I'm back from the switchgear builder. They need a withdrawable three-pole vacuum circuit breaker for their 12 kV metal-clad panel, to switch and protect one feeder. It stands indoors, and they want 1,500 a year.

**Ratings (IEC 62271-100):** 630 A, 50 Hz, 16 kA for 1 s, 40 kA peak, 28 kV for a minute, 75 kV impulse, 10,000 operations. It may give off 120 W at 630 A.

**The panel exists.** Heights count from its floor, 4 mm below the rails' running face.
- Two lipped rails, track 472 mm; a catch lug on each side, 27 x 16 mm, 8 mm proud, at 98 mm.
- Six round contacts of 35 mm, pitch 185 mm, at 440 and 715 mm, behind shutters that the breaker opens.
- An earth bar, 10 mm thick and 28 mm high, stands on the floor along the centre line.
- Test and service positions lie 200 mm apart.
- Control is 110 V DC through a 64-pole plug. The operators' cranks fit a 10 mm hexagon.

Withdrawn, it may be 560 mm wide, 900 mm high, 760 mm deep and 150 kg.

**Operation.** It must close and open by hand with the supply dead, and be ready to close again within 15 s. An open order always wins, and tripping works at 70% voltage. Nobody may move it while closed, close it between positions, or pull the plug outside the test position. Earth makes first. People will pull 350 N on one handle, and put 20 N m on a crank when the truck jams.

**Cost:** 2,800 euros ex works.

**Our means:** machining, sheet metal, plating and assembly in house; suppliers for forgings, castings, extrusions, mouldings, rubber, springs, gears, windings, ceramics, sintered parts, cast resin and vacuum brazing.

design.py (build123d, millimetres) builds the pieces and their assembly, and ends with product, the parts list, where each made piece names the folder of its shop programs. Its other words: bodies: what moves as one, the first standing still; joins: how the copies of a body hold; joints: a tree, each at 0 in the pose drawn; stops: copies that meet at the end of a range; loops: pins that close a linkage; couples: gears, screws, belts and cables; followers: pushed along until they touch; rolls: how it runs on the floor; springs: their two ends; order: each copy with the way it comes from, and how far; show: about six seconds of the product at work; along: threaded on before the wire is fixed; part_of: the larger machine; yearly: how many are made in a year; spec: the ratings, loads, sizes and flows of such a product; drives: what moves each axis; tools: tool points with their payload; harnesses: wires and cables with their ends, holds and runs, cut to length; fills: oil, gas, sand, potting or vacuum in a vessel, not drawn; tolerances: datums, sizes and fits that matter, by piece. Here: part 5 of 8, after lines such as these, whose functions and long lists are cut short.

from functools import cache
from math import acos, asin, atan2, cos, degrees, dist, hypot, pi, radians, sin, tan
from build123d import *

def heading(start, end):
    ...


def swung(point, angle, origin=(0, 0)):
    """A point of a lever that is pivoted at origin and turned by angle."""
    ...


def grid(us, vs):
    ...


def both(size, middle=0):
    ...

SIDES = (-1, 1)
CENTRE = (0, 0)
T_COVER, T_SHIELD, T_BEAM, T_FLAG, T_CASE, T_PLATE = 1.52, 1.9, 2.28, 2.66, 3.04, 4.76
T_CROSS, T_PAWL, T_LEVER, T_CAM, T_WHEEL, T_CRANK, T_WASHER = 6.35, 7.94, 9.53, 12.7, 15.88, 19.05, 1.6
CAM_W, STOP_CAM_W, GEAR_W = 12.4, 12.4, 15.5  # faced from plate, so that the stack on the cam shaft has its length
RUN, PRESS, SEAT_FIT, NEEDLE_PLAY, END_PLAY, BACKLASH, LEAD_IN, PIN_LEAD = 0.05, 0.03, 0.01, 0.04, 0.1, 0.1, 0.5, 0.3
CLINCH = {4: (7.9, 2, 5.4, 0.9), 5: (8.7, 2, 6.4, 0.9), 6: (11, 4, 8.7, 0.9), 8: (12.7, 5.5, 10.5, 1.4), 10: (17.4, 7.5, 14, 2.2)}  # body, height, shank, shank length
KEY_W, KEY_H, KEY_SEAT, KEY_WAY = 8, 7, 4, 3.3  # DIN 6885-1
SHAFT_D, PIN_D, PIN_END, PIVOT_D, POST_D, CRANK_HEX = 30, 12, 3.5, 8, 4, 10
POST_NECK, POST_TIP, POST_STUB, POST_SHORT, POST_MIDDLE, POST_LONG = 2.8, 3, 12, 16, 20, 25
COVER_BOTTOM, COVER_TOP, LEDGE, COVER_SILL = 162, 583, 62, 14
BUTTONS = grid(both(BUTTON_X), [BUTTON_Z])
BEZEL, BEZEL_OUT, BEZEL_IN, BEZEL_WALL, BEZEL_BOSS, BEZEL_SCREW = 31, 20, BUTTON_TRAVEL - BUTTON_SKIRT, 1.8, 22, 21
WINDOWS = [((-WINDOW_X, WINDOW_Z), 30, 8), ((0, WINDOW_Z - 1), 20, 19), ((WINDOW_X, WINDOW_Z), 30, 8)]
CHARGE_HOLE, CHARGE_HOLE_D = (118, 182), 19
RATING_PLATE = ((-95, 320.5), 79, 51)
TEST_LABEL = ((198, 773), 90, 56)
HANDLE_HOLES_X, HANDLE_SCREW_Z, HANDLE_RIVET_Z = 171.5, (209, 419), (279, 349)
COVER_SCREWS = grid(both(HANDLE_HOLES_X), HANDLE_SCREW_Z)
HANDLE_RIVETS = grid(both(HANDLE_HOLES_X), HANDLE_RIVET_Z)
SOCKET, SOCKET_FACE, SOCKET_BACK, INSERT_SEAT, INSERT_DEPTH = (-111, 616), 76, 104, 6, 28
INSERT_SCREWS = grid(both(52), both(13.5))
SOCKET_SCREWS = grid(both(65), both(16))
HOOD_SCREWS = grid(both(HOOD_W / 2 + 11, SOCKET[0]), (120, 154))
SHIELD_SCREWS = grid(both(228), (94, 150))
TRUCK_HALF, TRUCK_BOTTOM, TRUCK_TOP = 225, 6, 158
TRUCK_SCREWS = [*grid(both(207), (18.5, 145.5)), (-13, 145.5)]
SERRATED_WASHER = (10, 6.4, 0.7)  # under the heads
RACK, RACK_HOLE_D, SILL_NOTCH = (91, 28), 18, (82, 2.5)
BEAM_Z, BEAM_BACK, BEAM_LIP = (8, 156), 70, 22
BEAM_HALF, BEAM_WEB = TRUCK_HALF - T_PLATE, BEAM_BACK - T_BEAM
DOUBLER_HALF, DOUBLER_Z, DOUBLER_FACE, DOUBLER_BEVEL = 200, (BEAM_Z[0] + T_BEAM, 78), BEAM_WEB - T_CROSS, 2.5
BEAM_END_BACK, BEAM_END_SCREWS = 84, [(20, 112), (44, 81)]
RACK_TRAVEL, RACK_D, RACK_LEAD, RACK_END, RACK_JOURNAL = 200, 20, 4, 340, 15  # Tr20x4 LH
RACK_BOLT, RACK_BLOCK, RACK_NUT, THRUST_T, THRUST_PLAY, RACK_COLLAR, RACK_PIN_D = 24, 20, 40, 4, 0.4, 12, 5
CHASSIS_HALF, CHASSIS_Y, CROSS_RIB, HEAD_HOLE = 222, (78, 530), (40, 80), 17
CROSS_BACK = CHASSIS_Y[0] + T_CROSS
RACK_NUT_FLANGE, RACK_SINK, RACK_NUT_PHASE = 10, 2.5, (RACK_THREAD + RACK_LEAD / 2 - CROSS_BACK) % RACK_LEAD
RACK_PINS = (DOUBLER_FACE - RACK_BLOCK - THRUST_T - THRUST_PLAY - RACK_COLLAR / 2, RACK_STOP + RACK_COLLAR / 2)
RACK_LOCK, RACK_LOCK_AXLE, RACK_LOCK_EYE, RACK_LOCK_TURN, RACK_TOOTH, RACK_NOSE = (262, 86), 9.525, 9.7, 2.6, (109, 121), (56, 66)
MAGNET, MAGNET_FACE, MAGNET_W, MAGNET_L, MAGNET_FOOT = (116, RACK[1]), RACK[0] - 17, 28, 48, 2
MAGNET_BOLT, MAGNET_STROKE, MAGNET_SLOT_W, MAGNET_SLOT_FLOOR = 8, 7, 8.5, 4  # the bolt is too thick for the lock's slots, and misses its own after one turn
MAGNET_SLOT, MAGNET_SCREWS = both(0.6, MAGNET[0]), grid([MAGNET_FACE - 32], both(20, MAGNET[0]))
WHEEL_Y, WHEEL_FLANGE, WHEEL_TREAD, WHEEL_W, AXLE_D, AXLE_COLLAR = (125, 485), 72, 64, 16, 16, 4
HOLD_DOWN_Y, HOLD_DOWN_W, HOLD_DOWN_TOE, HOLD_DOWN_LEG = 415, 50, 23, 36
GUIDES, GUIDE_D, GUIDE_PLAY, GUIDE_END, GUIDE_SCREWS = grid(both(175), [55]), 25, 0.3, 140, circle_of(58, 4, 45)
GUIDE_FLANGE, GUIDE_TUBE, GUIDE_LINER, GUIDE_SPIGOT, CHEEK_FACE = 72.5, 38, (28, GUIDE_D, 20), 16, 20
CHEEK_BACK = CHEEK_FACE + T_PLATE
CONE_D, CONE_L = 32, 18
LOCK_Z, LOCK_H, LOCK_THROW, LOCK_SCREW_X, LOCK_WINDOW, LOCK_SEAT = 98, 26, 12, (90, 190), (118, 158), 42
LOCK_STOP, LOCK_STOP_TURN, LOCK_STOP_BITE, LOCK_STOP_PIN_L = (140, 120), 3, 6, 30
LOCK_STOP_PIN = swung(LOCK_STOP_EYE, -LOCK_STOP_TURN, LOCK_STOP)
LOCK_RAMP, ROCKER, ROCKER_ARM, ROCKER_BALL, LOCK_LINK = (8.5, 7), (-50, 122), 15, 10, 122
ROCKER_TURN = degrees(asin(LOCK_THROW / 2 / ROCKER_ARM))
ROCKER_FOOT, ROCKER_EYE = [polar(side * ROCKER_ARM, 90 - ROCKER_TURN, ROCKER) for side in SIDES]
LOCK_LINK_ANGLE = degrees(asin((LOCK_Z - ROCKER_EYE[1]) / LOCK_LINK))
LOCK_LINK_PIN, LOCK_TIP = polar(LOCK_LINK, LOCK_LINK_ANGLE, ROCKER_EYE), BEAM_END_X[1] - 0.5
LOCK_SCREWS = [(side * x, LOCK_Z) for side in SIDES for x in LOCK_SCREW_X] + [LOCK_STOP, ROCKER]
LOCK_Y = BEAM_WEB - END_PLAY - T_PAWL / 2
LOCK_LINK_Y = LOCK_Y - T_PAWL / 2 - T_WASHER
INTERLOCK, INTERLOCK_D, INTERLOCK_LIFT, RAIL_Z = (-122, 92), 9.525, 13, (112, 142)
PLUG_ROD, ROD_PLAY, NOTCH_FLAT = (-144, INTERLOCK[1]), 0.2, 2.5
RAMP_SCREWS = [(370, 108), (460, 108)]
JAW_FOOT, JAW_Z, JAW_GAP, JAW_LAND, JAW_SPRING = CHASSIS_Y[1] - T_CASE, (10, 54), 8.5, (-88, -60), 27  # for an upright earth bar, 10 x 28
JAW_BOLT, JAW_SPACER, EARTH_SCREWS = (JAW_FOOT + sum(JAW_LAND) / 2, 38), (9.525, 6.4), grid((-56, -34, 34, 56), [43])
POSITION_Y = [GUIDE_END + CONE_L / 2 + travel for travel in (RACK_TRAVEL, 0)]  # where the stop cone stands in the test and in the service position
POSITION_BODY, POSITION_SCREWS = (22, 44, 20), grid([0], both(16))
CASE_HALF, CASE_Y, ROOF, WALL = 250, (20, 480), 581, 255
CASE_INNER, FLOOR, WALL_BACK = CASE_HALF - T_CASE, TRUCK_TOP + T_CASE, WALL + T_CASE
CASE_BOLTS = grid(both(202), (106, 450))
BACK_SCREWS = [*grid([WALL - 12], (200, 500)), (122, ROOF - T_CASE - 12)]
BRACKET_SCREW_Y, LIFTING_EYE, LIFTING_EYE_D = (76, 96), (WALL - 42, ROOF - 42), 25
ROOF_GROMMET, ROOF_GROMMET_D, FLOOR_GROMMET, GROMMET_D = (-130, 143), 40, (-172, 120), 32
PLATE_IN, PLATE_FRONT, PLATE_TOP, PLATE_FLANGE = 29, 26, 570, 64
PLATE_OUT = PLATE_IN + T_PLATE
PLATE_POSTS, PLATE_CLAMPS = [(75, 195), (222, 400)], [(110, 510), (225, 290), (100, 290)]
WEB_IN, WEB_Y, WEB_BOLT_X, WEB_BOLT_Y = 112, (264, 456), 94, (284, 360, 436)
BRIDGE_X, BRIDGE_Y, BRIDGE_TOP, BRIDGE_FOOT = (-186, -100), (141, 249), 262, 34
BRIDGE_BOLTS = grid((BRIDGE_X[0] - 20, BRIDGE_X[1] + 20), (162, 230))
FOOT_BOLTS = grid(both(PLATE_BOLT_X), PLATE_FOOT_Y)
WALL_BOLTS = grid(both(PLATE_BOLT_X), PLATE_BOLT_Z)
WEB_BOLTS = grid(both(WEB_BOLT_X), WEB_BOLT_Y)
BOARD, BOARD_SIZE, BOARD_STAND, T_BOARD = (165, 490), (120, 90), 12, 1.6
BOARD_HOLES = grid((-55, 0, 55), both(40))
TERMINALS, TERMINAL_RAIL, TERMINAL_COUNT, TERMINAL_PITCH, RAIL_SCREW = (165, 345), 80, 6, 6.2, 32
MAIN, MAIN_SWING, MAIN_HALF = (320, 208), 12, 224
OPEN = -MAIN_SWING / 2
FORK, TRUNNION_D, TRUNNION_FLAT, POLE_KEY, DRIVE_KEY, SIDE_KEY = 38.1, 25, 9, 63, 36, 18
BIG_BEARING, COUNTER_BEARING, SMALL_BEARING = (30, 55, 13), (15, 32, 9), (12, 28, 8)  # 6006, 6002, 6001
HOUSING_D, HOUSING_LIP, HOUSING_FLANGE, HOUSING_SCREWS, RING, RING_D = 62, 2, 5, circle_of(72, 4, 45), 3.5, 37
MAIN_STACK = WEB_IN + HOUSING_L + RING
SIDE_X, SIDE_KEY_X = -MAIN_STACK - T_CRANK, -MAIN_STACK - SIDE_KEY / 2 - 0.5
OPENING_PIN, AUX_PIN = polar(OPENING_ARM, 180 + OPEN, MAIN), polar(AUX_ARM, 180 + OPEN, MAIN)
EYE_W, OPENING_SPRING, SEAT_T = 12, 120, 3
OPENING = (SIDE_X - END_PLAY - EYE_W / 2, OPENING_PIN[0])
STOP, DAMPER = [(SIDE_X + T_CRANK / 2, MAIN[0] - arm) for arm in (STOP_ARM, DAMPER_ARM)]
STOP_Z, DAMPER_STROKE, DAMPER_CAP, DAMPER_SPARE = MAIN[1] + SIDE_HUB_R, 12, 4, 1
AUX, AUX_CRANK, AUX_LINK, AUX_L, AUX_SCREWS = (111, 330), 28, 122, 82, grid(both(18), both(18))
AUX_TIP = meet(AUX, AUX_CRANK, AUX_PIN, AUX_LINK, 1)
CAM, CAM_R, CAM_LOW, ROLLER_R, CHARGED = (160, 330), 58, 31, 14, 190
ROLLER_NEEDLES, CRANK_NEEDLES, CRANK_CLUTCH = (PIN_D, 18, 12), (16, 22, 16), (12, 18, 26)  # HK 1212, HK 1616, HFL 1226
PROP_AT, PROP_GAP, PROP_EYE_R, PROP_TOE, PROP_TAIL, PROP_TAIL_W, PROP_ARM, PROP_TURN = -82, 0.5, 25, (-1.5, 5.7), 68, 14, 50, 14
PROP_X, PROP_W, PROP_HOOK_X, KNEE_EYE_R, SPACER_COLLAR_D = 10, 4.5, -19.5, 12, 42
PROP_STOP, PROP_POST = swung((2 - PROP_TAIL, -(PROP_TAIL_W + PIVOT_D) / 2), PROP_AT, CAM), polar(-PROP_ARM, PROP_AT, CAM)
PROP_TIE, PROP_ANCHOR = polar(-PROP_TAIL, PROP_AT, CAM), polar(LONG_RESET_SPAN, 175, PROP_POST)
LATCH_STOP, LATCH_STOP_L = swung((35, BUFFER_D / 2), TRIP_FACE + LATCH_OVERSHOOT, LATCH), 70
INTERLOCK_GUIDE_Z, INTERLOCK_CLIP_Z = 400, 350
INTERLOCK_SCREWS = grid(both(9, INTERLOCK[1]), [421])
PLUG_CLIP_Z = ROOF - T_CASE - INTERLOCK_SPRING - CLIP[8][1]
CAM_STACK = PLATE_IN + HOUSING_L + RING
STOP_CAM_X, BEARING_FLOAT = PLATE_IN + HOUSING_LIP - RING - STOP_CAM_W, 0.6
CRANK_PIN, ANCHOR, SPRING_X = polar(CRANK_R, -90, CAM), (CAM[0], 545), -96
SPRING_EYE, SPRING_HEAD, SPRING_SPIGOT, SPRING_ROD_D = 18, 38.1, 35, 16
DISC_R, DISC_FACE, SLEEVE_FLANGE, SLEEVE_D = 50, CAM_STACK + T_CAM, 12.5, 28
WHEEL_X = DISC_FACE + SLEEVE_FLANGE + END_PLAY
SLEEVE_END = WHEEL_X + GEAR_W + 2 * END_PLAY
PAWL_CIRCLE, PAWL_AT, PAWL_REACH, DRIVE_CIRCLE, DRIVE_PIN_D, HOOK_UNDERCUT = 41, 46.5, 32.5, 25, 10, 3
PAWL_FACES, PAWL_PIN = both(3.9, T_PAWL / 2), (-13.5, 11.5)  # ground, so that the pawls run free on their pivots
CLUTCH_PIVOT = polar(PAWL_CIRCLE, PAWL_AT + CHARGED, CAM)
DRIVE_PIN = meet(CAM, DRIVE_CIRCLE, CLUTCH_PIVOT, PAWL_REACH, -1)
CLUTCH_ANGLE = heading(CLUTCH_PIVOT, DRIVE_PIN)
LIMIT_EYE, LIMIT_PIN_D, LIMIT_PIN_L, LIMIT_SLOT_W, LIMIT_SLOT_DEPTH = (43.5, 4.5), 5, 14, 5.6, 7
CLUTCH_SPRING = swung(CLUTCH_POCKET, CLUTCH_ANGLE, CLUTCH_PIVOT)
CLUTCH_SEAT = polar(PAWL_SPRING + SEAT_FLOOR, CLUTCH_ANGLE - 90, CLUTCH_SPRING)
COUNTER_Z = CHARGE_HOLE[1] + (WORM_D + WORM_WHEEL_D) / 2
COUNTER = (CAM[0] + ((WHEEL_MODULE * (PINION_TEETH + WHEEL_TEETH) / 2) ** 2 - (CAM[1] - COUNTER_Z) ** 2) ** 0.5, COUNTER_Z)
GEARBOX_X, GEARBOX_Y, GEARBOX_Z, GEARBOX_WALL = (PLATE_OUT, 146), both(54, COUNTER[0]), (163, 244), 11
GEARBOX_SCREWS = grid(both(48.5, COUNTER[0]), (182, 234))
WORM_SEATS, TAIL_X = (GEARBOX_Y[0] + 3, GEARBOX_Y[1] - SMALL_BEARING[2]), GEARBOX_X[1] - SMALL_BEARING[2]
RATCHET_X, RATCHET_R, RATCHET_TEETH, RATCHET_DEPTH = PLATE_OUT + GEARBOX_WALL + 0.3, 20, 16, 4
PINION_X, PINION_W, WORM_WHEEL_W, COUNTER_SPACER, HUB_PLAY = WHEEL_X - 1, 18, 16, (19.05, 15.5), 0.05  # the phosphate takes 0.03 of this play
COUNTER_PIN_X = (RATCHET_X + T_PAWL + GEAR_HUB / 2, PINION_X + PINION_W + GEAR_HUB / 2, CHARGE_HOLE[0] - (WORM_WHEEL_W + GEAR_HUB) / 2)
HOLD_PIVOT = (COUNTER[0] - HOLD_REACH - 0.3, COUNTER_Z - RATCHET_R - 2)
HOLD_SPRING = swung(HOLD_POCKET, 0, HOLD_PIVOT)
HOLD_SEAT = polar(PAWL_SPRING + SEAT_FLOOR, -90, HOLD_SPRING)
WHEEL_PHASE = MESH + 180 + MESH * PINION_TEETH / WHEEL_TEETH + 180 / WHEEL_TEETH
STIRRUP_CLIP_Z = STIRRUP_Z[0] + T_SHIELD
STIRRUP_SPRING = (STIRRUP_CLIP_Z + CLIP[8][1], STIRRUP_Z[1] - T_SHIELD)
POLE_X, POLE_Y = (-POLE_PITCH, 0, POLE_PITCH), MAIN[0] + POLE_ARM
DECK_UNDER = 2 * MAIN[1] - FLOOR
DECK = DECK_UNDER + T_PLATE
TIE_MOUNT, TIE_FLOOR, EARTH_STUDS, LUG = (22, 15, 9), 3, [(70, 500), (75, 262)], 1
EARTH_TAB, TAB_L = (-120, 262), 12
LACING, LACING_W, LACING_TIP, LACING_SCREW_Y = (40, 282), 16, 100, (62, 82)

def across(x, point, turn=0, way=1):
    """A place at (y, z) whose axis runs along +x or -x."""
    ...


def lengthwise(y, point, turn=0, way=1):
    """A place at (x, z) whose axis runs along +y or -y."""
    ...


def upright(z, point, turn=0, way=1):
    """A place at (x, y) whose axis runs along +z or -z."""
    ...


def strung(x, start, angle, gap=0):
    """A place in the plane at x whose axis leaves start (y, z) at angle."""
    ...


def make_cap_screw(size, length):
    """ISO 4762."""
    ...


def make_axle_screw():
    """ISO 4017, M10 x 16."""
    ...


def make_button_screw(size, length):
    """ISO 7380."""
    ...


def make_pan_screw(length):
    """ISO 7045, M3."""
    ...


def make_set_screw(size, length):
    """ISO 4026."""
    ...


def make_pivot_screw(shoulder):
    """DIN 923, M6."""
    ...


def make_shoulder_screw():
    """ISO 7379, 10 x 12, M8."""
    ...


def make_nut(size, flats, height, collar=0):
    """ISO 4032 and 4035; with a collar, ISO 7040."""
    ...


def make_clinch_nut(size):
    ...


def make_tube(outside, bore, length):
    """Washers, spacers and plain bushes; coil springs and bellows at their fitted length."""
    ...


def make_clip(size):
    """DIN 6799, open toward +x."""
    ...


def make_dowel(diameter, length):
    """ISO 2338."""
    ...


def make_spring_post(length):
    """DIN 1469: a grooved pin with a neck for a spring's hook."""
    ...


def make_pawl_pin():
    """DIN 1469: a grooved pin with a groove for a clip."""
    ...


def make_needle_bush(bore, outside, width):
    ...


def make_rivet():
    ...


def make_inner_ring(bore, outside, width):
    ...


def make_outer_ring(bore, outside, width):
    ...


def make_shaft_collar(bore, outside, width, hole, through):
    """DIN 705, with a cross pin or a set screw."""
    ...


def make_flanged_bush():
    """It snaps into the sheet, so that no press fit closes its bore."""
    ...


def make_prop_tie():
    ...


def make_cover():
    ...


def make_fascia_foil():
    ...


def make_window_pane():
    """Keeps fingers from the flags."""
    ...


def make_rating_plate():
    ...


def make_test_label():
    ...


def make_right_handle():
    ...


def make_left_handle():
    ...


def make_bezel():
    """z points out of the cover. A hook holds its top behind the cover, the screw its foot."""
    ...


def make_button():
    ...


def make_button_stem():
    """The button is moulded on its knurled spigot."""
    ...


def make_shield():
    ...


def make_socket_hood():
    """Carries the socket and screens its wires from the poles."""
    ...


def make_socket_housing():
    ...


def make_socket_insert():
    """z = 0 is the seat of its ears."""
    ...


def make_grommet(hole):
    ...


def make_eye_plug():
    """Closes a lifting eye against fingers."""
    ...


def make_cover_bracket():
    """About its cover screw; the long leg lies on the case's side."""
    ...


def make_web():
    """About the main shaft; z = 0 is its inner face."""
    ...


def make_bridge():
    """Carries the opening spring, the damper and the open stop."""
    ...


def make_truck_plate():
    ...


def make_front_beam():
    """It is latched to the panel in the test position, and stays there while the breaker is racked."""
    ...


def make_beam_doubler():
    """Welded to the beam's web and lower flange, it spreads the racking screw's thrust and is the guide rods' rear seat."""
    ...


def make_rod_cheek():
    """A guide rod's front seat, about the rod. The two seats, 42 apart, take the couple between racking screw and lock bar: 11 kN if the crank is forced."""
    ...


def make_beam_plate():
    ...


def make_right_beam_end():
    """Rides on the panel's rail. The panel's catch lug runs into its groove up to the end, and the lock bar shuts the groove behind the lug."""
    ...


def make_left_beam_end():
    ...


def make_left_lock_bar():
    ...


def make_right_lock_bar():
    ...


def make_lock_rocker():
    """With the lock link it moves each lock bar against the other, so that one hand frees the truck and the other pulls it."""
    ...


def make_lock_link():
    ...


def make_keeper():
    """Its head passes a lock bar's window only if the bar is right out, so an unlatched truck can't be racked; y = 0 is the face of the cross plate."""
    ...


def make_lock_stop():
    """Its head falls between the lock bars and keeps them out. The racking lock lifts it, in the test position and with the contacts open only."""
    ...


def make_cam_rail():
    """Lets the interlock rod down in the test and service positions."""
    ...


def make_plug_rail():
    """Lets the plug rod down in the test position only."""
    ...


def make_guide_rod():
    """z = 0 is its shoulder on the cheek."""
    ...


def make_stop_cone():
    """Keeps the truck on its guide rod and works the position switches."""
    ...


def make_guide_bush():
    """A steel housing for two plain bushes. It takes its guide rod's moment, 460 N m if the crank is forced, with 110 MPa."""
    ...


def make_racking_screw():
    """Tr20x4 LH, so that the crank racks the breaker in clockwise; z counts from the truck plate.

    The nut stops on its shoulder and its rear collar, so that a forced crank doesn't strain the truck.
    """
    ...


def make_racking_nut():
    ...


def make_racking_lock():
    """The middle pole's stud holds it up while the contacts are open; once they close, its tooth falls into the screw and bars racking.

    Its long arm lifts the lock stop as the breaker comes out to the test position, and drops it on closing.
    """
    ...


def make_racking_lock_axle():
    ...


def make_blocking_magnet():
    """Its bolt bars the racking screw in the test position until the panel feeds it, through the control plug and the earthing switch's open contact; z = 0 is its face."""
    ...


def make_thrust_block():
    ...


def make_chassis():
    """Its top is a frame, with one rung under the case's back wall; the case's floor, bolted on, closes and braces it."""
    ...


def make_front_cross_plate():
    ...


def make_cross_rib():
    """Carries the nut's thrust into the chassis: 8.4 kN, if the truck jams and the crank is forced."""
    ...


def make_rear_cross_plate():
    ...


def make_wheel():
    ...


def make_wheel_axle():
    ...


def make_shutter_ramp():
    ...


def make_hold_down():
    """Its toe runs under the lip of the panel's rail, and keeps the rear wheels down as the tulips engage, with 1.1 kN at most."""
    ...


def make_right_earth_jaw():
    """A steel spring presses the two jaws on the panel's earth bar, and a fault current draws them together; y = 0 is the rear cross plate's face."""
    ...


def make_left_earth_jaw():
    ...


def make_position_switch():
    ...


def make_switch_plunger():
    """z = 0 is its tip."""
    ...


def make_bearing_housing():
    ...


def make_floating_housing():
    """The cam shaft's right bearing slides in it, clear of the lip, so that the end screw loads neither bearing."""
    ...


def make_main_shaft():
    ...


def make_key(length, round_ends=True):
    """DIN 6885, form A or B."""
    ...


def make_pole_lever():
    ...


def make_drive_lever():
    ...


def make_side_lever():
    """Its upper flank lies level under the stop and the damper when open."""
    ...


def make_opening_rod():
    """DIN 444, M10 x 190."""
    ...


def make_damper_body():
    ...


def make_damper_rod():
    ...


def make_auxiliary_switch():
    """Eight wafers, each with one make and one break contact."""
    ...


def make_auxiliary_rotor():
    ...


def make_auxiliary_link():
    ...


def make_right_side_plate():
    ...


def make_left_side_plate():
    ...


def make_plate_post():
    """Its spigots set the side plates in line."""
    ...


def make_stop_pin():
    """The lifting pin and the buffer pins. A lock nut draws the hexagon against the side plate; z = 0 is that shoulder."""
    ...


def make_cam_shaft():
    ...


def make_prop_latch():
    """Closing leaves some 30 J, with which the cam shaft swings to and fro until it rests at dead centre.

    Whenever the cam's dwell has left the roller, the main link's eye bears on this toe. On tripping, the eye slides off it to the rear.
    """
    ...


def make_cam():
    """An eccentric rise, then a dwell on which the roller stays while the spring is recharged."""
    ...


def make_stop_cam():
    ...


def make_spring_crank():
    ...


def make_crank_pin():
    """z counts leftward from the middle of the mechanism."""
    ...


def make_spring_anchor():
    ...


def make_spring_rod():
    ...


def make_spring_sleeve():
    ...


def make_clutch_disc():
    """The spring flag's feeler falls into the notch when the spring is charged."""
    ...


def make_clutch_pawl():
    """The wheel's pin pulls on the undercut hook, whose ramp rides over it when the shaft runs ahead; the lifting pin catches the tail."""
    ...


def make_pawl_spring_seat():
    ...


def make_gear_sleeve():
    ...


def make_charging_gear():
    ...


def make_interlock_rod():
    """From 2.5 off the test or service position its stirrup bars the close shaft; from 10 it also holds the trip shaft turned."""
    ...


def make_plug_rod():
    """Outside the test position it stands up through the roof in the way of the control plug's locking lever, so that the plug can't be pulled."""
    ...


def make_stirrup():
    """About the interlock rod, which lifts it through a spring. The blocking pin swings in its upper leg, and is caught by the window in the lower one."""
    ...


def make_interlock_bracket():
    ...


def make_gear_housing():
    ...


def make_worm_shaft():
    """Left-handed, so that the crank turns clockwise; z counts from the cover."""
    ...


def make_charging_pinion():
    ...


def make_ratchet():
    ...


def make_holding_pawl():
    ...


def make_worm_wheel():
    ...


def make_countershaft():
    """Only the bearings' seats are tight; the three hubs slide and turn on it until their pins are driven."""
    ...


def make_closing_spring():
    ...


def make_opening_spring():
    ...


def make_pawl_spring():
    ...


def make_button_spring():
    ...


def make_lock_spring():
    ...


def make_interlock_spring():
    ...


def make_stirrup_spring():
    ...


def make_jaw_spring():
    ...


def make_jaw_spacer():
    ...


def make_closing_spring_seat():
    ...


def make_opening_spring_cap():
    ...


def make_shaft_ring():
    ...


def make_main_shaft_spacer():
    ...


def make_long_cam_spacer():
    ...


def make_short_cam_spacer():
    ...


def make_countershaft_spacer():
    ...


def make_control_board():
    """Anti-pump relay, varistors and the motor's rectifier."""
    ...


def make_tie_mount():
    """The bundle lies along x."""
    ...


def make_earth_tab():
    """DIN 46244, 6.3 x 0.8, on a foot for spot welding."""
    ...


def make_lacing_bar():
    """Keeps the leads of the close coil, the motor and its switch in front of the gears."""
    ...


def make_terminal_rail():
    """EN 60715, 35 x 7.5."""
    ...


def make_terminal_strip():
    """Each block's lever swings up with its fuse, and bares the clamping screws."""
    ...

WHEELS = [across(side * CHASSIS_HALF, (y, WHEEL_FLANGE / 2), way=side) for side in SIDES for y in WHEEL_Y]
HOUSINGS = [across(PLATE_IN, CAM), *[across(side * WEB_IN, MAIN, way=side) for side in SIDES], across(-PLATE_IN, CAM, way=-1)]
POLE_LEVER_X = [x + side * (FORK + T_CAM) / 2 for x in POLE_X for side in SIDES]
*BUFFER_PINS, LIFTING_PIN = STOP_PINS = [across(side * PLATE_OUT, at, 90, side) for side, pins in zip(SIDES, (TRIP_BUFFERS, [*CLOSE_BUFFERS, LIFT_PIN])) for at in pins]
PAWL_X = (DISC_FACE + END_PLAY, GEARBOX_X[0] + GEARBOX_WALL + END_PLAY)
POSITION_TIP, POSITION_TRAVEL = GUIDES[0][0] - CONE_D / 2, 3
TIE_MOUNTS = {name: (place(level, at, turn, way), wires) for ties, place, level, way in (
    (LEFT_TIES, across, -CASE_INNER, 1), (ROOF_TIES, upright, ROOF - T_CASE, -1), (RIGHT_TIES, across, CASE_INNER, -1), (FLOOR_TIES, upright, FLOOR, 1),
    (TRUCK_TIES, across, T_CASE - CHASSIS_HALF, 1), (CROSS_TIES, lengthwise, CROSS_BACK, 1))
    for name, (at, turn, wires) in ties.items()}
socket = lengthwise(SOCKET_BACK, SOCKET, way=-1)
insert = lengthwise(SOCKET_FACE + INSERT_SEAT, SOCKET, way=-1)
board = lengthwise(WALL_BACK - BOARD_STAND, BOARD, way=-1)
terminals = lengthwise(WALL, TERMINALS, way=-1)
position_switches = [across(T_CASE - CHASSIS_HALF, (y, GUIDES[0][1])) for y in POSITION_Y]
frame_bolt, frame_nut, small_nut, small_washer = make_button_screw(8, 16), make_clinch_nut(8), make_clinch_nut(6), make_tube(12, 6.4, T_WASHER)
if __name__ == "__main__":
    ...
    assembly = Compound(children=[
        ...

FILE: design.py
        *[across(side * CASE_HALF, at, way=side) * make_button_screw(6, 12) for side in SIDES for at in BACK_SCREWS],  # Case back screw
        *[across(side * (CASE_INNER - T_CASE), at, way=-side) * small_nut for side in SIDES for at in BACK_SCREWS],  # Case back nut
        *[upright(FLOOR, at) * frame_nut for at in CASE_BOLTS],  # Case nut
        *[upright(TRUCK_TOP - T_CASE, at, way=-1) * make_cap_screw(8, 16) for at in CASE_BOLTS],  # Case bolt
        *[Pos(x, T_COVER, z) * Rot(Y=180 * (x < 0)) * make_cover_bracket() for x, z in COVER_SCREWS],  # Cover bracket
        *[across(side * CASE_HALF, at, way=side) * make_button_screw(5, 8) for side in SIDES for at in grid(BRACKET_SCREW_Y, HANDLE_SCREW_Z)],  # Bracket screw
        *[lengthwise(T_COVER + T_PLATE, at) * small_nut for at in COVER_SCREWS],  # Cover nut

        Pos() * make_cover(),  # Cover-1
        lengthwise(0, CENTRE, way=-1) * make_fascia_foil(),  # Fascia foil-1
        lengthwise(0, RATING_PLATE[0], way=-1) * make_rating_plate(),  # Rating plate-1
        lengthwise(T_COVER, WINDOWS[1][0]) * make_window_pane(),  # Window pane-1
        lengthwise(0, (-HANDLE_HOLES_X, 0), way=-1) * make_left_handle(),  # Left handle-1
        lengthwise(0, (HANDLE_HOLES_X, 0), way=-1) * make_right_handle(),  # Right handle-1
        *[lengthwise(-T_BEAM, at, way=-1) * make_rivet() for at in HANDLE_RIVETS],  # Handle rivet
        *[lengthwise(-T_BEAM, at, way=-1) * make_cap_screw(6, 16) for at in COVER_SCREWS],  # Cover screw
        *[lengthwise(0, at, way=-1) * make_bezel() for at in BUTTONS],  # Bezel
        *[lengthwise(-BEZEL_WALL, (x, z - BEZEL_SCREW), way=-1) * make_pan_screw(8) for x, z in BUTTONS],  # Bezel screw
        *[lengthwise(T_COVER, (x, z - BEZEL_SCREW)) * make_nut(3, 5.5, 2.4, 1.6) for x, z in BUTTONS],  # Bezel nut
        lengthwise(0, BUTTONS[0], way=-1) * make_button(),  # Open button-1
        lengthwise(0, BUTTONS[1], way=-1) * make_button(),  # Close button-1
        *[lengthwise(0, at, way=-1) * make_button_stem() for at in BUTTONS],  # Button stem
        *[lengthwise(BEZEL_IN, at, way=-1) * make_button_spring() for at in BUTTONS],  # Button spring
        *[lengthwise(BEZEL_BOSS, at, -90) * make_clip(6) for at in BUTTONS],  # Button clip

        Pos() * make_shield(),  # Shield-1
        lengthwise(LEDGE, TEST_LABEL[0], way=-1) * make_test_label(),  # Test label-1
        *[upright(ROOF + T_SHIELD, at) * make_tube(*SERRATED_WASHER) for at in SHIELD_SCREWS],  # Shield washer
        *[upright(ROOF + T_SHIELD + SERRATED_WASHER[2], at) * make_cap_screw(6, 12) for at in SHIELD_SCREWS],  # Shield screw
        *[upright(ROOF - T_CASE, at, way=-1) * small_nut for at in SHIELD_SCREWS],  # Shield nut
        Pos() * make_socket_hood(),  # Socket hood-1
        *[upright(ROOF + T_SHIELD, at) * make_button_screw(5, 8) for at in HOOD_SCREWS],  # Hood screw
        *[upright(ROOF - T_CASE, at, way=-1) * make_clinch_nut(5) for at in HOOD_SCREWS],  # Hood nut
        socket * make_socket_housing(),  # Socket housing-1
        *[upright(SOCKET[1] + side * 18, (SOCKET[0], SOCKET_FACE + 9), way=side) * make_dowel(3, 10) for side in SIDES],  # Socket stud
        *[socket * Pos(*at, 4) * make_button_screw(4, 10) for at in SOCKET_SCREWS],  # Socket screw
        *[socket * upright(-T_SHIELD, at, way=-1) * make_clinch_nut(4) for at in SOCKET_SCREWS],  # Socket nut
        insert * make_socket_insert(),  # Socket insert-1
        *[insert * Pos(*at, 2) * make_pan_screw(8) for at in INSERT_SCREWS],  # Insert screw
        upright(ROOF, ROOF_GROMMET) * make_grommet(ROOF_GROMMET_D),  # Roof grommet-1
        upright(FLOOR, FLOOR_GROMMET) * make_grommet(GROMMET_D),  # Grommet-1
        *[at * make_tie_mount() for at, _ in TIE_MOUNTS.values()],  # Tie mount
        *[at * Pos(Z=TIE_FLOOR) * make_button_screw(3, 6) for at, _ in TIE_MOUNTS.values()],  # Tie mount screw
        Pos() * make_lacing_bar(),  # Lacing bar-1
        *[across(CASE_HALF, (y, LACING[1])) * make_button_screw(4, 8) for y in LACING_SCREW_Y],  # Lacing bar screw
        *[across(-CASE_HALF, at, way=-1) * make_button_screw(6, 20) for at in EARTH_STUDS],  # Earth stud
        *[across(-CASE_INNER, at) * make_nut(6, 10, 5.2) for at in EARTH_STUDS],  # Earth stud nut
        *[across(5.2 + LUG - CASE_INNER, at) * small_washer for at in EARTH_STUDS],  # Earth lug washer
        *[across(5.2 + LUG + T_WASHER - CASE_INNER, at) * make_nut(6, 10, 5.2, 1.8) for at in EARTH_STUDS],  # Earth lug nut
        lengthwise(T_COVER, EARTH_TAB) * make_earth_tab(),  # Earth tab-1
        *[across(side * CASE_HALF, LIFTING_EYE, way=side) * make_eye_plug() for side in SIDES],  # Eye plug
        board * make_control_board(),  # Control board-1
        *[board * Pos(*at, -BOARD_STAND) * make_tube(4.2, 3, BOARD_STAND) for at in BOARD_HOLES],  # Board standoff
        *[board * Pos(*at, T_BOARD) * make_pan_screw(8) for at in BOARD_HOLES],  # Board screw
        terminals * make_terminal_rail(),  # Terminal rail-1
        terminals * make_terminal_strip(),  # Terminal strip-1
        *[terminals * Pos(x, 0, 1) * make_button_screw(5, 8) for x in both(RAIL_SCREW)],  # Rail screw
        *[terminals * upright(-T_CASE, (x, 0), way=-1) * make_clinch_nut(5) for x in both(RAIL_SCREW)],  # Rail nut

        Pos() * make_chassis(),  # Chassis-1
        lengthwise(CROSS_BACK, CENTRE, way=-1) * make_front_cross_plate(),  # Front cross plate-1
        Pos(Z=TRUCK_BOTTOM) * make_cross_rib(),  # Cross rib-1
        lengthwise(CHASSIS_Y[1], CENTRE, way=-1) * make_rear_cross_plate(),  # Rear cross plate-1
        *[upright(LOCK_Z, (side * LOCK_WINDOW[0], CHASSIS_Y[0]), 90 - 90 * side, side) * make_keeper() for side in SIDES],  # Keeper
        *[upright((WHEEL_FLANGE + WHEEL_TREAD) / 2, (side * CHASSIS_HALF, HOLD_DOWN_Y), 90 - 90 * side) * make_hold_down() for side in SIDES],  # Hold down
        *[at * make_wheel_axle() for at in WHEELS],  # Wheel axle
        *[at * upright(-T_CASE, CENTRE, way=-1) * make_tube(24, 10.5, 2) for at in WHEELS],  # Axle washer
        *[at * upright(-T_CASE - 2, CENTRE, way=-1) * make_axle_screw() for at in WHEELS],  # Axle screw
        *[at * Pos(Z=AXLE_COLLAR + END_PLAY) * make_wheel() for at in WHEELS],  # Wheel
        *[at * Pos(Z=AXLE_COLLAR + END_PLAY + 0.5) * make_tube(AXLE_D + 2, AXLE_D, WHEEL_W - 1) for at in WHEELS],  # Wheel bush
        *[at * Pos(Z=AXLE_COLLAR + WHEEL_W + 2 * END_PLAY) * make_clip(12) for at in WHEELS],  # Wheel clip
        *[across(x, CENTRE) * make_shutter_ramp() for x in (-CHASSIS_HALF - T_PAWL, CHASSIS_HALF)],  # Shutter ramp
        *[across(side * (CHASSIS_HALF - T_CASE), at, way=-side) * small_washer for side in SIDES for at in RAMP_SCREWS],  # Ramp washer
        *[across(side * (CHASSIS_HALF - T_CASE - T_WASHER), at, way=-side) * make_button_screw(6, 12) for side in SIDES for at in RAMP_SCREWS],  # Ramp screw
        Pos(Y=JAW_FOOT) * make_left_earth_jaw(),  # Left earth jaw-1
        Pos(Y=JAW_FOOT) * make_right_earth_jaw(),  # Right earth jaw-1
        across(-JAW_GAP / 2, JAW_BOLT) * make_jaw_spacer(),  # Jaw spacer-1
        across(-JAW_GAP / 2 - T_CASE, JAW_BOLT, way=-1) * make_cap_screw(6, 55),  # Jaw bolt-1
        across(JAW_GAP / 2 + T_CASE, JAW_BOLT) * make_jaw_spring(),  # Jaw spring-1
        across(JAW_GAP / 2 + T_CASE + JAW_SPRING, JAW_BOLT) * make_tube(18, 6.4, T_WASHER),  # Jaw washer-1
        across(JAW_GAP / 2 + T_CASE + JAW_SPRING + T_WASHER, JAW_BOLT) * make_nut(6, 10, 5.2, 1.8),  # Jaw nut-1
        *[lengthwise(JAW_FOOT - T_CASE, at, way=-1) * make_tube(18, 8.4, 2) for at in EARTH_SCREWS],  # Earth washer
        *[lengthwise(JAW_FOOT - T_CASE - 2, at, way=-1) * make_button_screw(8, 16) for at in EARTH_SCREWS],  # Earth screw
        *[lengthwise(CHASSIS_Y[1], at) * frame_nut for at in EARTH_SCREWS],  # Earth nut
        *[lengthwise(BEAM_BACK, at) * make_guide_bush() for at in GUIDES],  # Guide bush
        *[lengthwise(y + way * LEAD_IN, at, way=way) * make_tube(*GUIDE_LINER) for at in GUIDES for y, way in ((BEAM_BACK, 1), (GUIDE_END, -1))],  # Guide liner
        *[lengthwise(CROSS_BACK, guide) * Pos(*at) * make_tube(18, 8.4, 2) for guide in GUIDES for at in GUIDE_SCREWS],  # Bush washer
        *[lengthwise(CROSS_BACK + 2, guide) * Pos(*at) * make_cap_screw(8, 16) for guide in GUIDES for at in GUIDE_SCREWS],  # Bush screw
        lengthwise(CROSS_BACK, RACK) * make_racking_nut(),  # Racking nut-1
        *[lengthwise(CROSS_BACK + RACK_NUT_FLANGE, (x, RACK[1])) * make_cap_screw(6, 16) for x in both(RACK_BOLT, RACK[0])],  # Racking nut bolt
        across(MAGNET_FACE, MAGNET) * make_blocking_magnet(),  # Blocking magnet-1
        across(RACK[0] - MAGNET_SLOT_FLOOR - 0.3, MAGNET, way=-1) * make_dowel(MAGNET_BOLT, 37),  # Blocking magnet bolt-1
        *[upright(TRUCK_BOTTOM + T_PLATE + MAGNET_FOOT, at) * make_button_screw(4, 6) for at in MAGNET_SCREWS],  # Magnet screw
        *[at * make_position_switch() for at in position_switches],  # Position switch
        *[across(POSITION_TIP + out, (y, GUIDES[0][1])) * make_switch_plunger() for y, out in zip(POSITION_Y, (0, POSITION_TRAVEL))],  # Position switch plunger
        *[switch * upright(-T_CASE, at, way=-1) * make_button_screw(4, 10) for switch in position_switches for at in POSITION_SCREWS],  # Position switch screw

        Pos() * make_front_beam(),  # Front beam-1
        lengthwise(BEAM_WEB, CENTRE, way=-1) * make_beam_doubler(),  # Beam doubler-1
        *[across(x, CENTRE) * make_beam_plate() for x in (-TRUCK_HALF, BEAM_HALF)],  # Beam plate
        Pos(X=-TRUCK_HALF) * make_left_beam_end(),  # Left beam end-1
        Pos(X=TRUCK_HALF) * make_right_beam_end(),  # Right beam end-1
        *[across(side * BEAM_HALF, at, way=-side) * small_washer for side in SIDES for at in BEAM_END_SCREWS],  # Beam end washer
        *[across(side * (BEAM_HALF - T_WASHER), at, way=-side) * make_cap_screw(6, 16) for side in SIDES for at in BEAM_END_SCREWS],  # Beam end screw
        across(INTERLOCK[0], CENTRE) * make_cam_rail(),  # Cam rail-1
        across(PLUG_ROD[0], CENTRE) * make_plug_rail(),  # Plug rail-1
        Pos() * make_truck_plate(),  # Truck plate-1
        *[lengthwise(0, at, way=-1) * make_tube(*SERRATED_WASHER) for at in TRUCK_SCREWS],  # Truck plate washer
        *[lengthwise(-SERRATED_WASHER[2], at, way=-1) * make_cap_screw(6, 12) for at in TRUCK_SCREWS],  # Truck plate screw
        *[lengthwise(T_SHIELD + T_BEAM, at) * small_nut for at in TRUCK_SCREWS],  # Truck plate nut
        *[lengthwise(CHEEK_FACE + T_PLATE / 2, at, 90 - 90 * side, -side) * make_rod_cheek() for side, at in zip(SIDES, GUIDES)],  # Rod cheek
        *[lengthwise(CHEEK_BACK, at) * make_guide_rod() for at in GUIDES],  # Guide rod
        *[lengthwise(CHEEK_FACE, at, way=-1) * make_tube(24, 10.5, 2) for at in GUIDES],  # Guide rod washer
        *[lengthwise(CHEEK_FACE - 2, at, way=-1) * make_cap_screw(10, 20) for at in GUIDES],  # Guide rod screw
        *[lengthwise(GUIDE_END + RACK_TRAVEL, at) * make_stop_cone() for at in GUIDES],  # Stop cone
        *[lengthwise(GUIDE_END + RACK_TRAVEL + CONE_L, at) * make_cap_screw(10, 35) for at in GUIDES],  # Cone screw
        lengthwise(LOCK_Y, (0, LOCK_Z), 180) * make_left_lock_bar(),  # Left lock bar-1
        lengthwise(LOCK_Y, (0, LOCK_Z), way=-1) * make_right_lock_bar(),  # Right lock bar-1
        lengthwise(LOCK_Y, ROCKER, -ROCKER_TURN, -1) * make_lock_rocker(),  # Lock rocker-1
        lengthwise(LOCK_LINK_Y - 2 * END_PLAY, ROCKER_EYE, LOCK_LINK_ANGLE, -1) * make_lock_link(),  # Lock link-1
        *[lengthwise(LOCK_LINK_Y, at) * small_washer for at in (ROCKER_EYE, LOCK_LINK_PIN)],  # Lock link washer
        *[lengthwise(LOCK_LINK_Y, at, way=-1) * make_pivot_screw(3) for at in (ROCKER_EYE, LOCK_LINK_PIN)],  # Lock link pivot
        lengthwise(LOCK_Y, LOCK_STOP, -LOCK_STOP_TURN, -1) * make_lock_stop(),  # Lock stop-1
        lengthwise(LOCK_Y - T_PAWL / 2, LOCK_STOP_PIN) * make_dowel(PIVOT_D, LOCK_STOP_PIN_L),  # Lock stop pin-1
        *[lengthwise(BEAM_BACK - CLINCH[6][3], at, way=-1) * make_pivot_screw(10) for at in LOCK_SCREWS],  # Lock bar screw
        *[lengthwise(BEAM_BACK, at) * small_nut for at in LOCK_SCREWS],  # Lock bar nut
        across(-LOCK_SEAT, (LOCK_Y, LOCK_Z)) * make_lock_spring(),  # Lock spring-1
        lengthwise(DOUBLER_FACE - RACK_BLOCK, RACK) * make_thrust_block(),  # Thrust block-1
        *[lengthwise(BEAM_BACK, (x, RACK[1])) * make_cap_screw(6, 25) for x in both(RACK_BOLT, RACK[0])],  # Thrust block bolt
        *[lengthwise(y, RACK) * make_tube(28, RACK_JOURNAL, THRUST_T) for y in (DOUBLER_FACE - RACK_BLOCK - THRUST_T, DOUBLER_FACE)],  # Thrust bearing
        lengthwise(0, RACK) * make_racking_screw(),  # Racking screw-1
        *[lengthwise(y - RACK_COLLAR / 2, RACK) * make_shaft_collar(RACK_JOURNAL, 25, RACK_COLLAR, RACK_PIN_D, True) for y in RACK_PINS],  # Racking collar
        *[across(RACK[0] - 12, (y, RACK[1])) * make_dowel(RACK_PIN_D, 24) for y in RACK_PINS],  # Racking collar pin
        Pos() * make_racking_lock(),  # Racking lock-1
        across(0, RACK_LOCK) * make_racking_lock_axle(),  # Racking lock axle-1
        *[across(side * (CHASSIS_HALF + END_PLAY), RACK_LOCK, -90, side) * make_clip(8) for side in SIDES],  # Racking lock clip

        upright(0, INTERLOCK) * make_interlock_rod(),  # Interlock rod-1
        upright(0, PLUG_ROD) * make_plug_rod(),  # Plug rod-1
        *[upright(z, at, 90) * make_clip(8) for z, at in ((INTERLOCK_CLIP_Z, INTERLOCK), (PLUG_CLIP_Z, PLUG_ROD))],  # Interlock clip
        *[upright(z, at, way=-1) * make_interlock_spring() for z, at in ((INTERLOCK_GUIDE_Z, INTERLOCK), (ROOF - T_CASE, PLUG_ROD))],  # Interlock spring
        *[upright(z, INTERLOCK) * make_flanged_bush() for z in (FLOOR, INTERLOCK_GUIDE_Z + T_CASE)],  # Interlock bush
        *[upright(z, PLUG_ROD) * make_flanged_bush() for z in (FLOOR, ROOF)],  # Interlock bush
        upright(0, INTERLOCK) * make_stirrup(),  # Stirrup-1
        upright(STIRRUP_CLIP_Z, INTERLOCK, 180) * make_clip(8),  # Stirrup clip-1
        upright(STIRRUP_SPRING[0], INTERLOCK) * make_stirrup_spring(),  # Stirrup spring-1
        Pos() * make_interlock_bracket(),  # Interlock bracket-1
        *[across(-PLATE_OUT - T_CASE, at, way=-1) * make_button_screw(4, 8) for at in INTERLOCK_SCREWS],  # Interlock bracket screw

        *[across(side * WEB_IN, MAIN, way=side) * make_web() for side in SIDES],  # Web
        *[upright(z, at, way=way) * frame_bolt for z, way in ((TRUCK_TOP, -1), (DECK, 1)) for at in WEB_BOLTS],  # Web bolt
        *[upright(z, at, way=way) * frame_nut for z, way in ((FLOOR + T_PLATE, 1), (DECK_UNDER - T_PLATE, -1)) for at in WEB_BOLTS],  # Web nut
        HOUSINGS[0] * make_floating_housing(),  # Floating housing-1
        *[at * make_bearing_housing() for at in HOUSINGS[1:]],  # Bearing housing
        *[housing * Pos(*at, T_PLATE + HOUSING_FLANGE) * make_cap_screw(5, 10) for housing in HOUSINGS for at in HOUSING_SCREWS],  # Housing screw
        *[at * Pos(Z=HOUSING_LIP) * make_outer_ring(*BIG_BEARING) for at in HOUSINGS],  # Shaft bearing outer
        *[at * Pos(Z=HOUSING_LIP) * make_inner_ring(*BIG_BEARING) for at in HOUSINGS],  # Shaft bearing inner
        *[across(side * x, shaft, way=-side) * make_shaft_ring() for x, shaft in ((CAM_STACK, CAM), (MAIN_STACK, MAIN)) for side in SIDES],  # Shaft ring
        *[at * make_shaft_ring() for at in (across(STOP_CAM_X + STOP_CAM_W, CAM), across(SIDE_X, MAIN, way=-1))],  # Shaft ring
        across(0, MAIN, OPEN) * make_main_shaft(),  # Main shaft-1
        *[across(side * (FORK / 2 + T_CAM), MAIN, way=side) * make_main_shaft_spacer() for side in SIDES],  # Main shaft spacer
        *[strung(x, MAIN, 90 + OPEN, SHAFT_D / 2 - KEY_SEAT) * make_key(POLE_KEY) for x in POLE_X],  # Pole lever key
        strung(0, MAIN, OPEN - 90, SHAFT_D / 2 - KEY_SEAT) * make_key(DRIVE_KEY),  # Drive lever key-1
        *[strung(SIDE_KEY_X, MAIN, angle, SHAFT_D / 2 - KEY_SEAT) * make_key(SIDE_KEY, False) for angle in both(90, OPEN)],  # Side lever key
        *[across(x - T_CAM / 2, MAIN, OPEN) * make_pole_lever() for x in POLE_LEVER_X],  # Pole lever
        *[strung(x, MAIN, 180 + OPEN, SHAFT_D / 2 + 10) * make_set_screw(6, 10) for x in POLE_LEVER_X],  # Pole lever set screw
        across(0, MAIN, 180 + OPEN) * make_drive_lever(),  # Drive lever-1
        across(SIDE_X, MAIN, 180 + OPEN) * make_side_lever(),  # Side lever-1
        across(MAIN_STACK, MAIN) * make_shaft_collar(SHAFT_D, 45, 16, 8, False),  # Main shaft collar-1
        strung(MAIN_STACK + 8, MAIN, 0, SHAFT_D / 2 + 8) * make_set_screw(8, 8),  # Collar set screw-1

        Pos() * make_bridge(),  # Bridge-1
        *[upright(TRUCK_TOP, at, way=-1) * frame_bolt for at in BRIDGE_BOLTS],  # Bridge bolt
        *[upright(FLOOR + T_PLATE, at) * frame_nut for at in BRIDGE_BOLTS],  # Bridge nut
        upright(OPENING_PIN[1], OPENING) * make_opening_rod(),  # Opening rod-1
        across(SIDE_X, OPENING_PIN, way=-1) * make_shoulder_screw(),  # Opening rod pivot-1
        upright(BRIDGE_TOP, OPENING) * make_opening_spring(),  # Opening spring-1
        upright(BRIDGE_TOP + OPENING_SPRING + SEAT_T, OPENING, way=-1) * make_opening_spring_cap(),  # Opening spring cap-1
        upright(BRIDGE_TOP + OPENING_SPRING + SEAT_T, OPENING) * make_nut(10, 16, 8.4, 3),  # Opening rod nut-1
        upright(STOP_Z + 35, STOP) * make_cap_screw(10, 35),  # Stop screw-1
        upright(BRIDGE_TOP, STOP) * make_nut(10, 16, 8.4),  # Stop nut-1
        upright(BRIDGE_TOP - T_PLATE, STOP, way=-1) * make_clinch_nut(10),  # Stop clinch nut-1
        upright(STOP_Z + DAMPER_CAP + DAMPER_SPARE, DAMPER) * make_damper_body(),  # Damper-1
        upright(STOP_Z, DAMPER) * make_damper_rod(),  # Damper rod-1
        *[upright(z, DAMPER) * make_nut(20, 24, 6) for z in (BRIDGE_TOP - T_PLATE - 6, BRIDGE_TOP)],  # Damper nut
        across(-CASE_INNER, AUX) * make_auxiliary_switch(),  # Auxiliary switch-1
        across(AUX_L - CASE_INNER, AUX, heading(AUX, AUX_TIP)) * make_auxiliary_rotor(),  # Auxiliary switch rotor-1
        *[across(-CASE_HALF, swung(at, 0, AUX), way=-1) * make_button_screw(4, 10) for at in AUX_SCREWS],  # Auxiliary switch screw

        across(SIDE_X - END_PLAY - T_FLAG, AUX_PIN, heading(AUX_PIN, AUX_TIP)) * make_auxiliary_link(),  # Auxiliary link-1
        across(SIDE_X, AUX_PIN, way=-1) * make_pivot_screw(3),  # Auxiliary link pivot-1
        across(SIDE_X - 2 * END_PLAY - T_FLAG, AUX_TIP) * make_pivot_screw(3),  # Auxiliary link pivot-2

        Pos() * make_left_side_plate(),  # Left side plate-1
        Pos() * make_right_side_plate(),  # Right side plate-1
        *[upright(TRUCK_TOP, at, way=-1) * frame_bolt for at in FOOT_BOLTS],  # Plate foot bolt
        *[upright(FLOOR + T_PLATE, at) * frame_nut for at in FOOT_BOLTS],  # Plate foot nut
        *[lengthwise(WALL_BACK, at) * frame_bolt for at in WALL_BOLTS],  # Plate wall bolt
        *[lengthwise(WALL - T_PLATE, at, way=-1) * frame_nut for at in WALL_BOLTS],  # Plate wall nut
        *[across(0, at) * make_plate_post() for at in PLATE_POSTS],  # Plate post
        *[across(side * PLATE_OUT, at, way=side) * make_tube(16, 8.4, T_WASHER) for side in SIDES for at in PLATE_POSTS],  # Post washer
        *[across(side * (PLATE_OUT + T_WASHER), at, way=side) * frame_bolt for side in SIDES for at in PLATE_POSTS],  # Post screw

        across(0, CAM) * make_cam_shaft(),  # Cam shaft-1
        across(0, CAM) * make_cam(),  # Cam-1
        across(STOP_CAM_X, CAM) * make_stop_cam(),  # Stop cam-1
        *[strung(x, CAM, 90, SHAFT_D / 2 - KEY_SEAT) * make_key(12, False) for x in (0, CAM_STACK + T_CAM / 2)],  # Cam shaft key
        strung(STOP_CAM_X + STOP_CAM_W / 2, CAM, 90, SHAFT_D / 2 - KEY_SEAT) * make_key(12, False),  # Stop cam key-1
        across(0, CAM, way=-1) * make_long_cam_spacer(),  # Long cam spacer-1
        across(0, CAM) * make_short_cam_spacer(),  # Short cam spacer-1
        *[across(x, CAM, PROP_AT) * make_prop_latch() for x in (-PROP_X - PROP_W, PROP_X)],  # Prop latch
        across(0, PROP_TIE, PROP_AT) * make_prop_tie(),  # Prop tie-1
        *[across(side * (PROP_X + PROP_W), PROP_TIE, way=side) * make_button_screw(6, 12) for side in SIDES],  # Prop tie screw
        across(-LATCH_STOP_L / 2, PROP_STOP) * make_dowel(PIVOT_D, LATCH_STOP_L),  # Prop stop-1
        across(PROP_HOOK_X + POST_STUB - POST_TIP, PROP_POST, way=-1) * make_spring_post(POST_STUB),  # Prop post-1
        across(PROP_HOOK_X + POST_TIP - POST_MIDDLE, PROP_ANCHOR) * make_spring_post(POST_MIDDLE),  # Prop anchor-1
        across(-CAM_STACK - T_CRANK, CAM, -90) * make_spring_crank(),  # Spring crank-1
        lengthwise(CAM[0] - 20, (-CAM_STACK - T_CRANK / 2, CAM[1])) * make_dowel(8, 40),  # Crank cross pin-1
        across(0, CRANK_PIN, way=-1) * make_crank_pin(),  # Crank pin-1
        across(0, ANCHOR, way=-1) * make_spring_anchor(),  # Spring anchor-1
        *[across(SPRING_X - SPRING_EYE / 2 - END_PLAY, at, turn, -1) * make_clip(12) for at, turn in ((CRANK_PIN, 90), (ANCHOR, -90))],  # Spring eye clip
        strung(SPRING_X, CRANK_PIN, 90) * make_spring_rod(),  # Spring rod-1
        across(SPRING_X - CRANK_NEEDLES[2] / 2, CRANK_PIN) * make_needle_bush(*CRANK_NEEDLES),  # Crank needle bush-1
        strung(SPRING_X, ANCHOR, -90) * make_spring_sleeve(),  # Spring sleeve-1
        *[strung(SPRING_X, at, angle, SPRING_EYE) * make_closing_spring_seat() for at, angle in ((CRANK_PIN, 90), (ANCHOR, -90))],  # Closing spring seat
        strung(SPRING_X, CRANK_PIN, 90, SPRING_EYE + T_PLATE) * make_closing_spring(),  # Closing spring-1
        across(CAM_STACK, CAM) * make_clutch_disc(),  # Clutch disc-1
        across(PAWL_X[0], CLUTCH_PIVOT, CLUTCH_ANGLE) * make_clutch_pawl(),  # Clutch pawl-1
        across(PAWL_X[1], HOLD_PIVOT) * make_holding_pawl(),  # Holding pawl-1
        across(DISC_FACE, CLUTCH_PIVOT) * make_pawl_pin(),  # Clutch pawl pin-1
        across(PAWL_X[0] + T_PAWL + END_PLAY, CLUTCH_PIVOT, CLUTCH_ANGLE - 90) * make_clip(6),  # Clutch pawl clip-1
        across(PAWL_X[1] - END_PLAY, HOLD_PIVOT) * make_pivot_screw(8),  # Pawl pivot-1
        *[across(x - END_PLAY, at, turn) * make_pawl_spring_seat() for x, at, turn in zip(PAWL_X, (CLUTCH_SEAT, HOLD_SEAT), (CLUTCH_ANGLE, 0))],  # Pawl spring seat
        *[strung(x + T_PAWL / 2, at, turn - 90) * make_pawl_spring() for x, at, turn in zip(PAWL_X, (CLUTCH_SPRING, HOLD_SPRING), (CLUTCH_ANGLE, 0))],  # Pawl spring
        across(PAWL_X[0] + PAWL_FACES[1], swung(LIMIT_EYE, CLUTCH_ANGLE, CLUTCH_PIVOT), way=-1) * make_dowel(LIMIT_PIN_D, LIMIT_PIN_L),  # Pawl limit pin-1
        LIFTING_PIN * make_stop_pin(),  # Lifting pin-1
        across(DISC_FACE, CAM) * make_gear_sleeve(),  # Gear sleeve-1
        across(SLEEVE_END, CAM) * make_tube(35, 8.4, 3),  # Cam shaft washer-1
        across(SLEEVE_END + 3, CAM) * make_tube(18, 8.4, 2),  # Cam shaft lock washer-1
        across(SLEEVE_END + 5, CAM) * make_cap_screw(8, 16),  # Cam shaft screw-1
        across(WHEEL_X, CAM, WHEEL_PHASE) * make_charging_gear(),  # Charging gear-1
        across(DISC_FACE + 0.5, DRIVE_PIN) * make_dowel(DRIVE_PIN_D, 28),  # Drive pin-1

        Pos() * make_gear_housing(),  # Gear housing-1
        *[across(PLATE_IN, at, way=-1) * small_washer for at in GEARBOX_SCREWS],  # Gear housing washer
        *[across(PLATE_IN - T_WASHER, at, way=-1) * make_cap_screw(6, 20) for at in GEARBOX_SCREWS],  # Gear housing screw
        across(0, COUNTER) * make_countershaft(),  # Countershaft-1
        across(PLATE_OUT, COUNTER) * make_outer_ring(*COUNTER_BEARING),  # Countershaft bearing outer-1
        across(PLATE_OUT, COUNTER) * make_inner_ring(*COUNTER_BEARING),  # Countershaft bearing inner-1
        across(PLATE_OUT + COUNTER_BEARING[2], COUNTER) * make_countershaft_spacer(),  # Countershaft spacer-1
        across(TAIL_X, COUNTER) * make_outer_ring(*SMALL_BEARING),  # Tail bearing outer-1
        across(TAIL_X, COUNTER) * make_inner_ring(*SMALL_BEARING),  # Tail bearing inner-1
        across(GEARBOX_X[1] + END_PLAY, COUNTER, -90) * make_clip(9),  # Countershaft clip-1
        across(RATCHET_X, COUNTER) * make_ratchet(),  # Ratchet-1
        across(PINION_X, COUNTER) * make_charging_pinion(),  # Charging pinion-1
        across(CHARGE_HOLE[0], COUNTER) * make_worm_wheel(),  # Worm wheel-1
        *[upright(COUNTER_Z - 14, (x, COUNTER[0])) * make_dowel(5, 28) for x in COUNTER_PIN_X],  # Countershaft pin
        lengthwise(0, CHARGE_HOLE) * make_worm_shaft(),  # Worm shaft-1
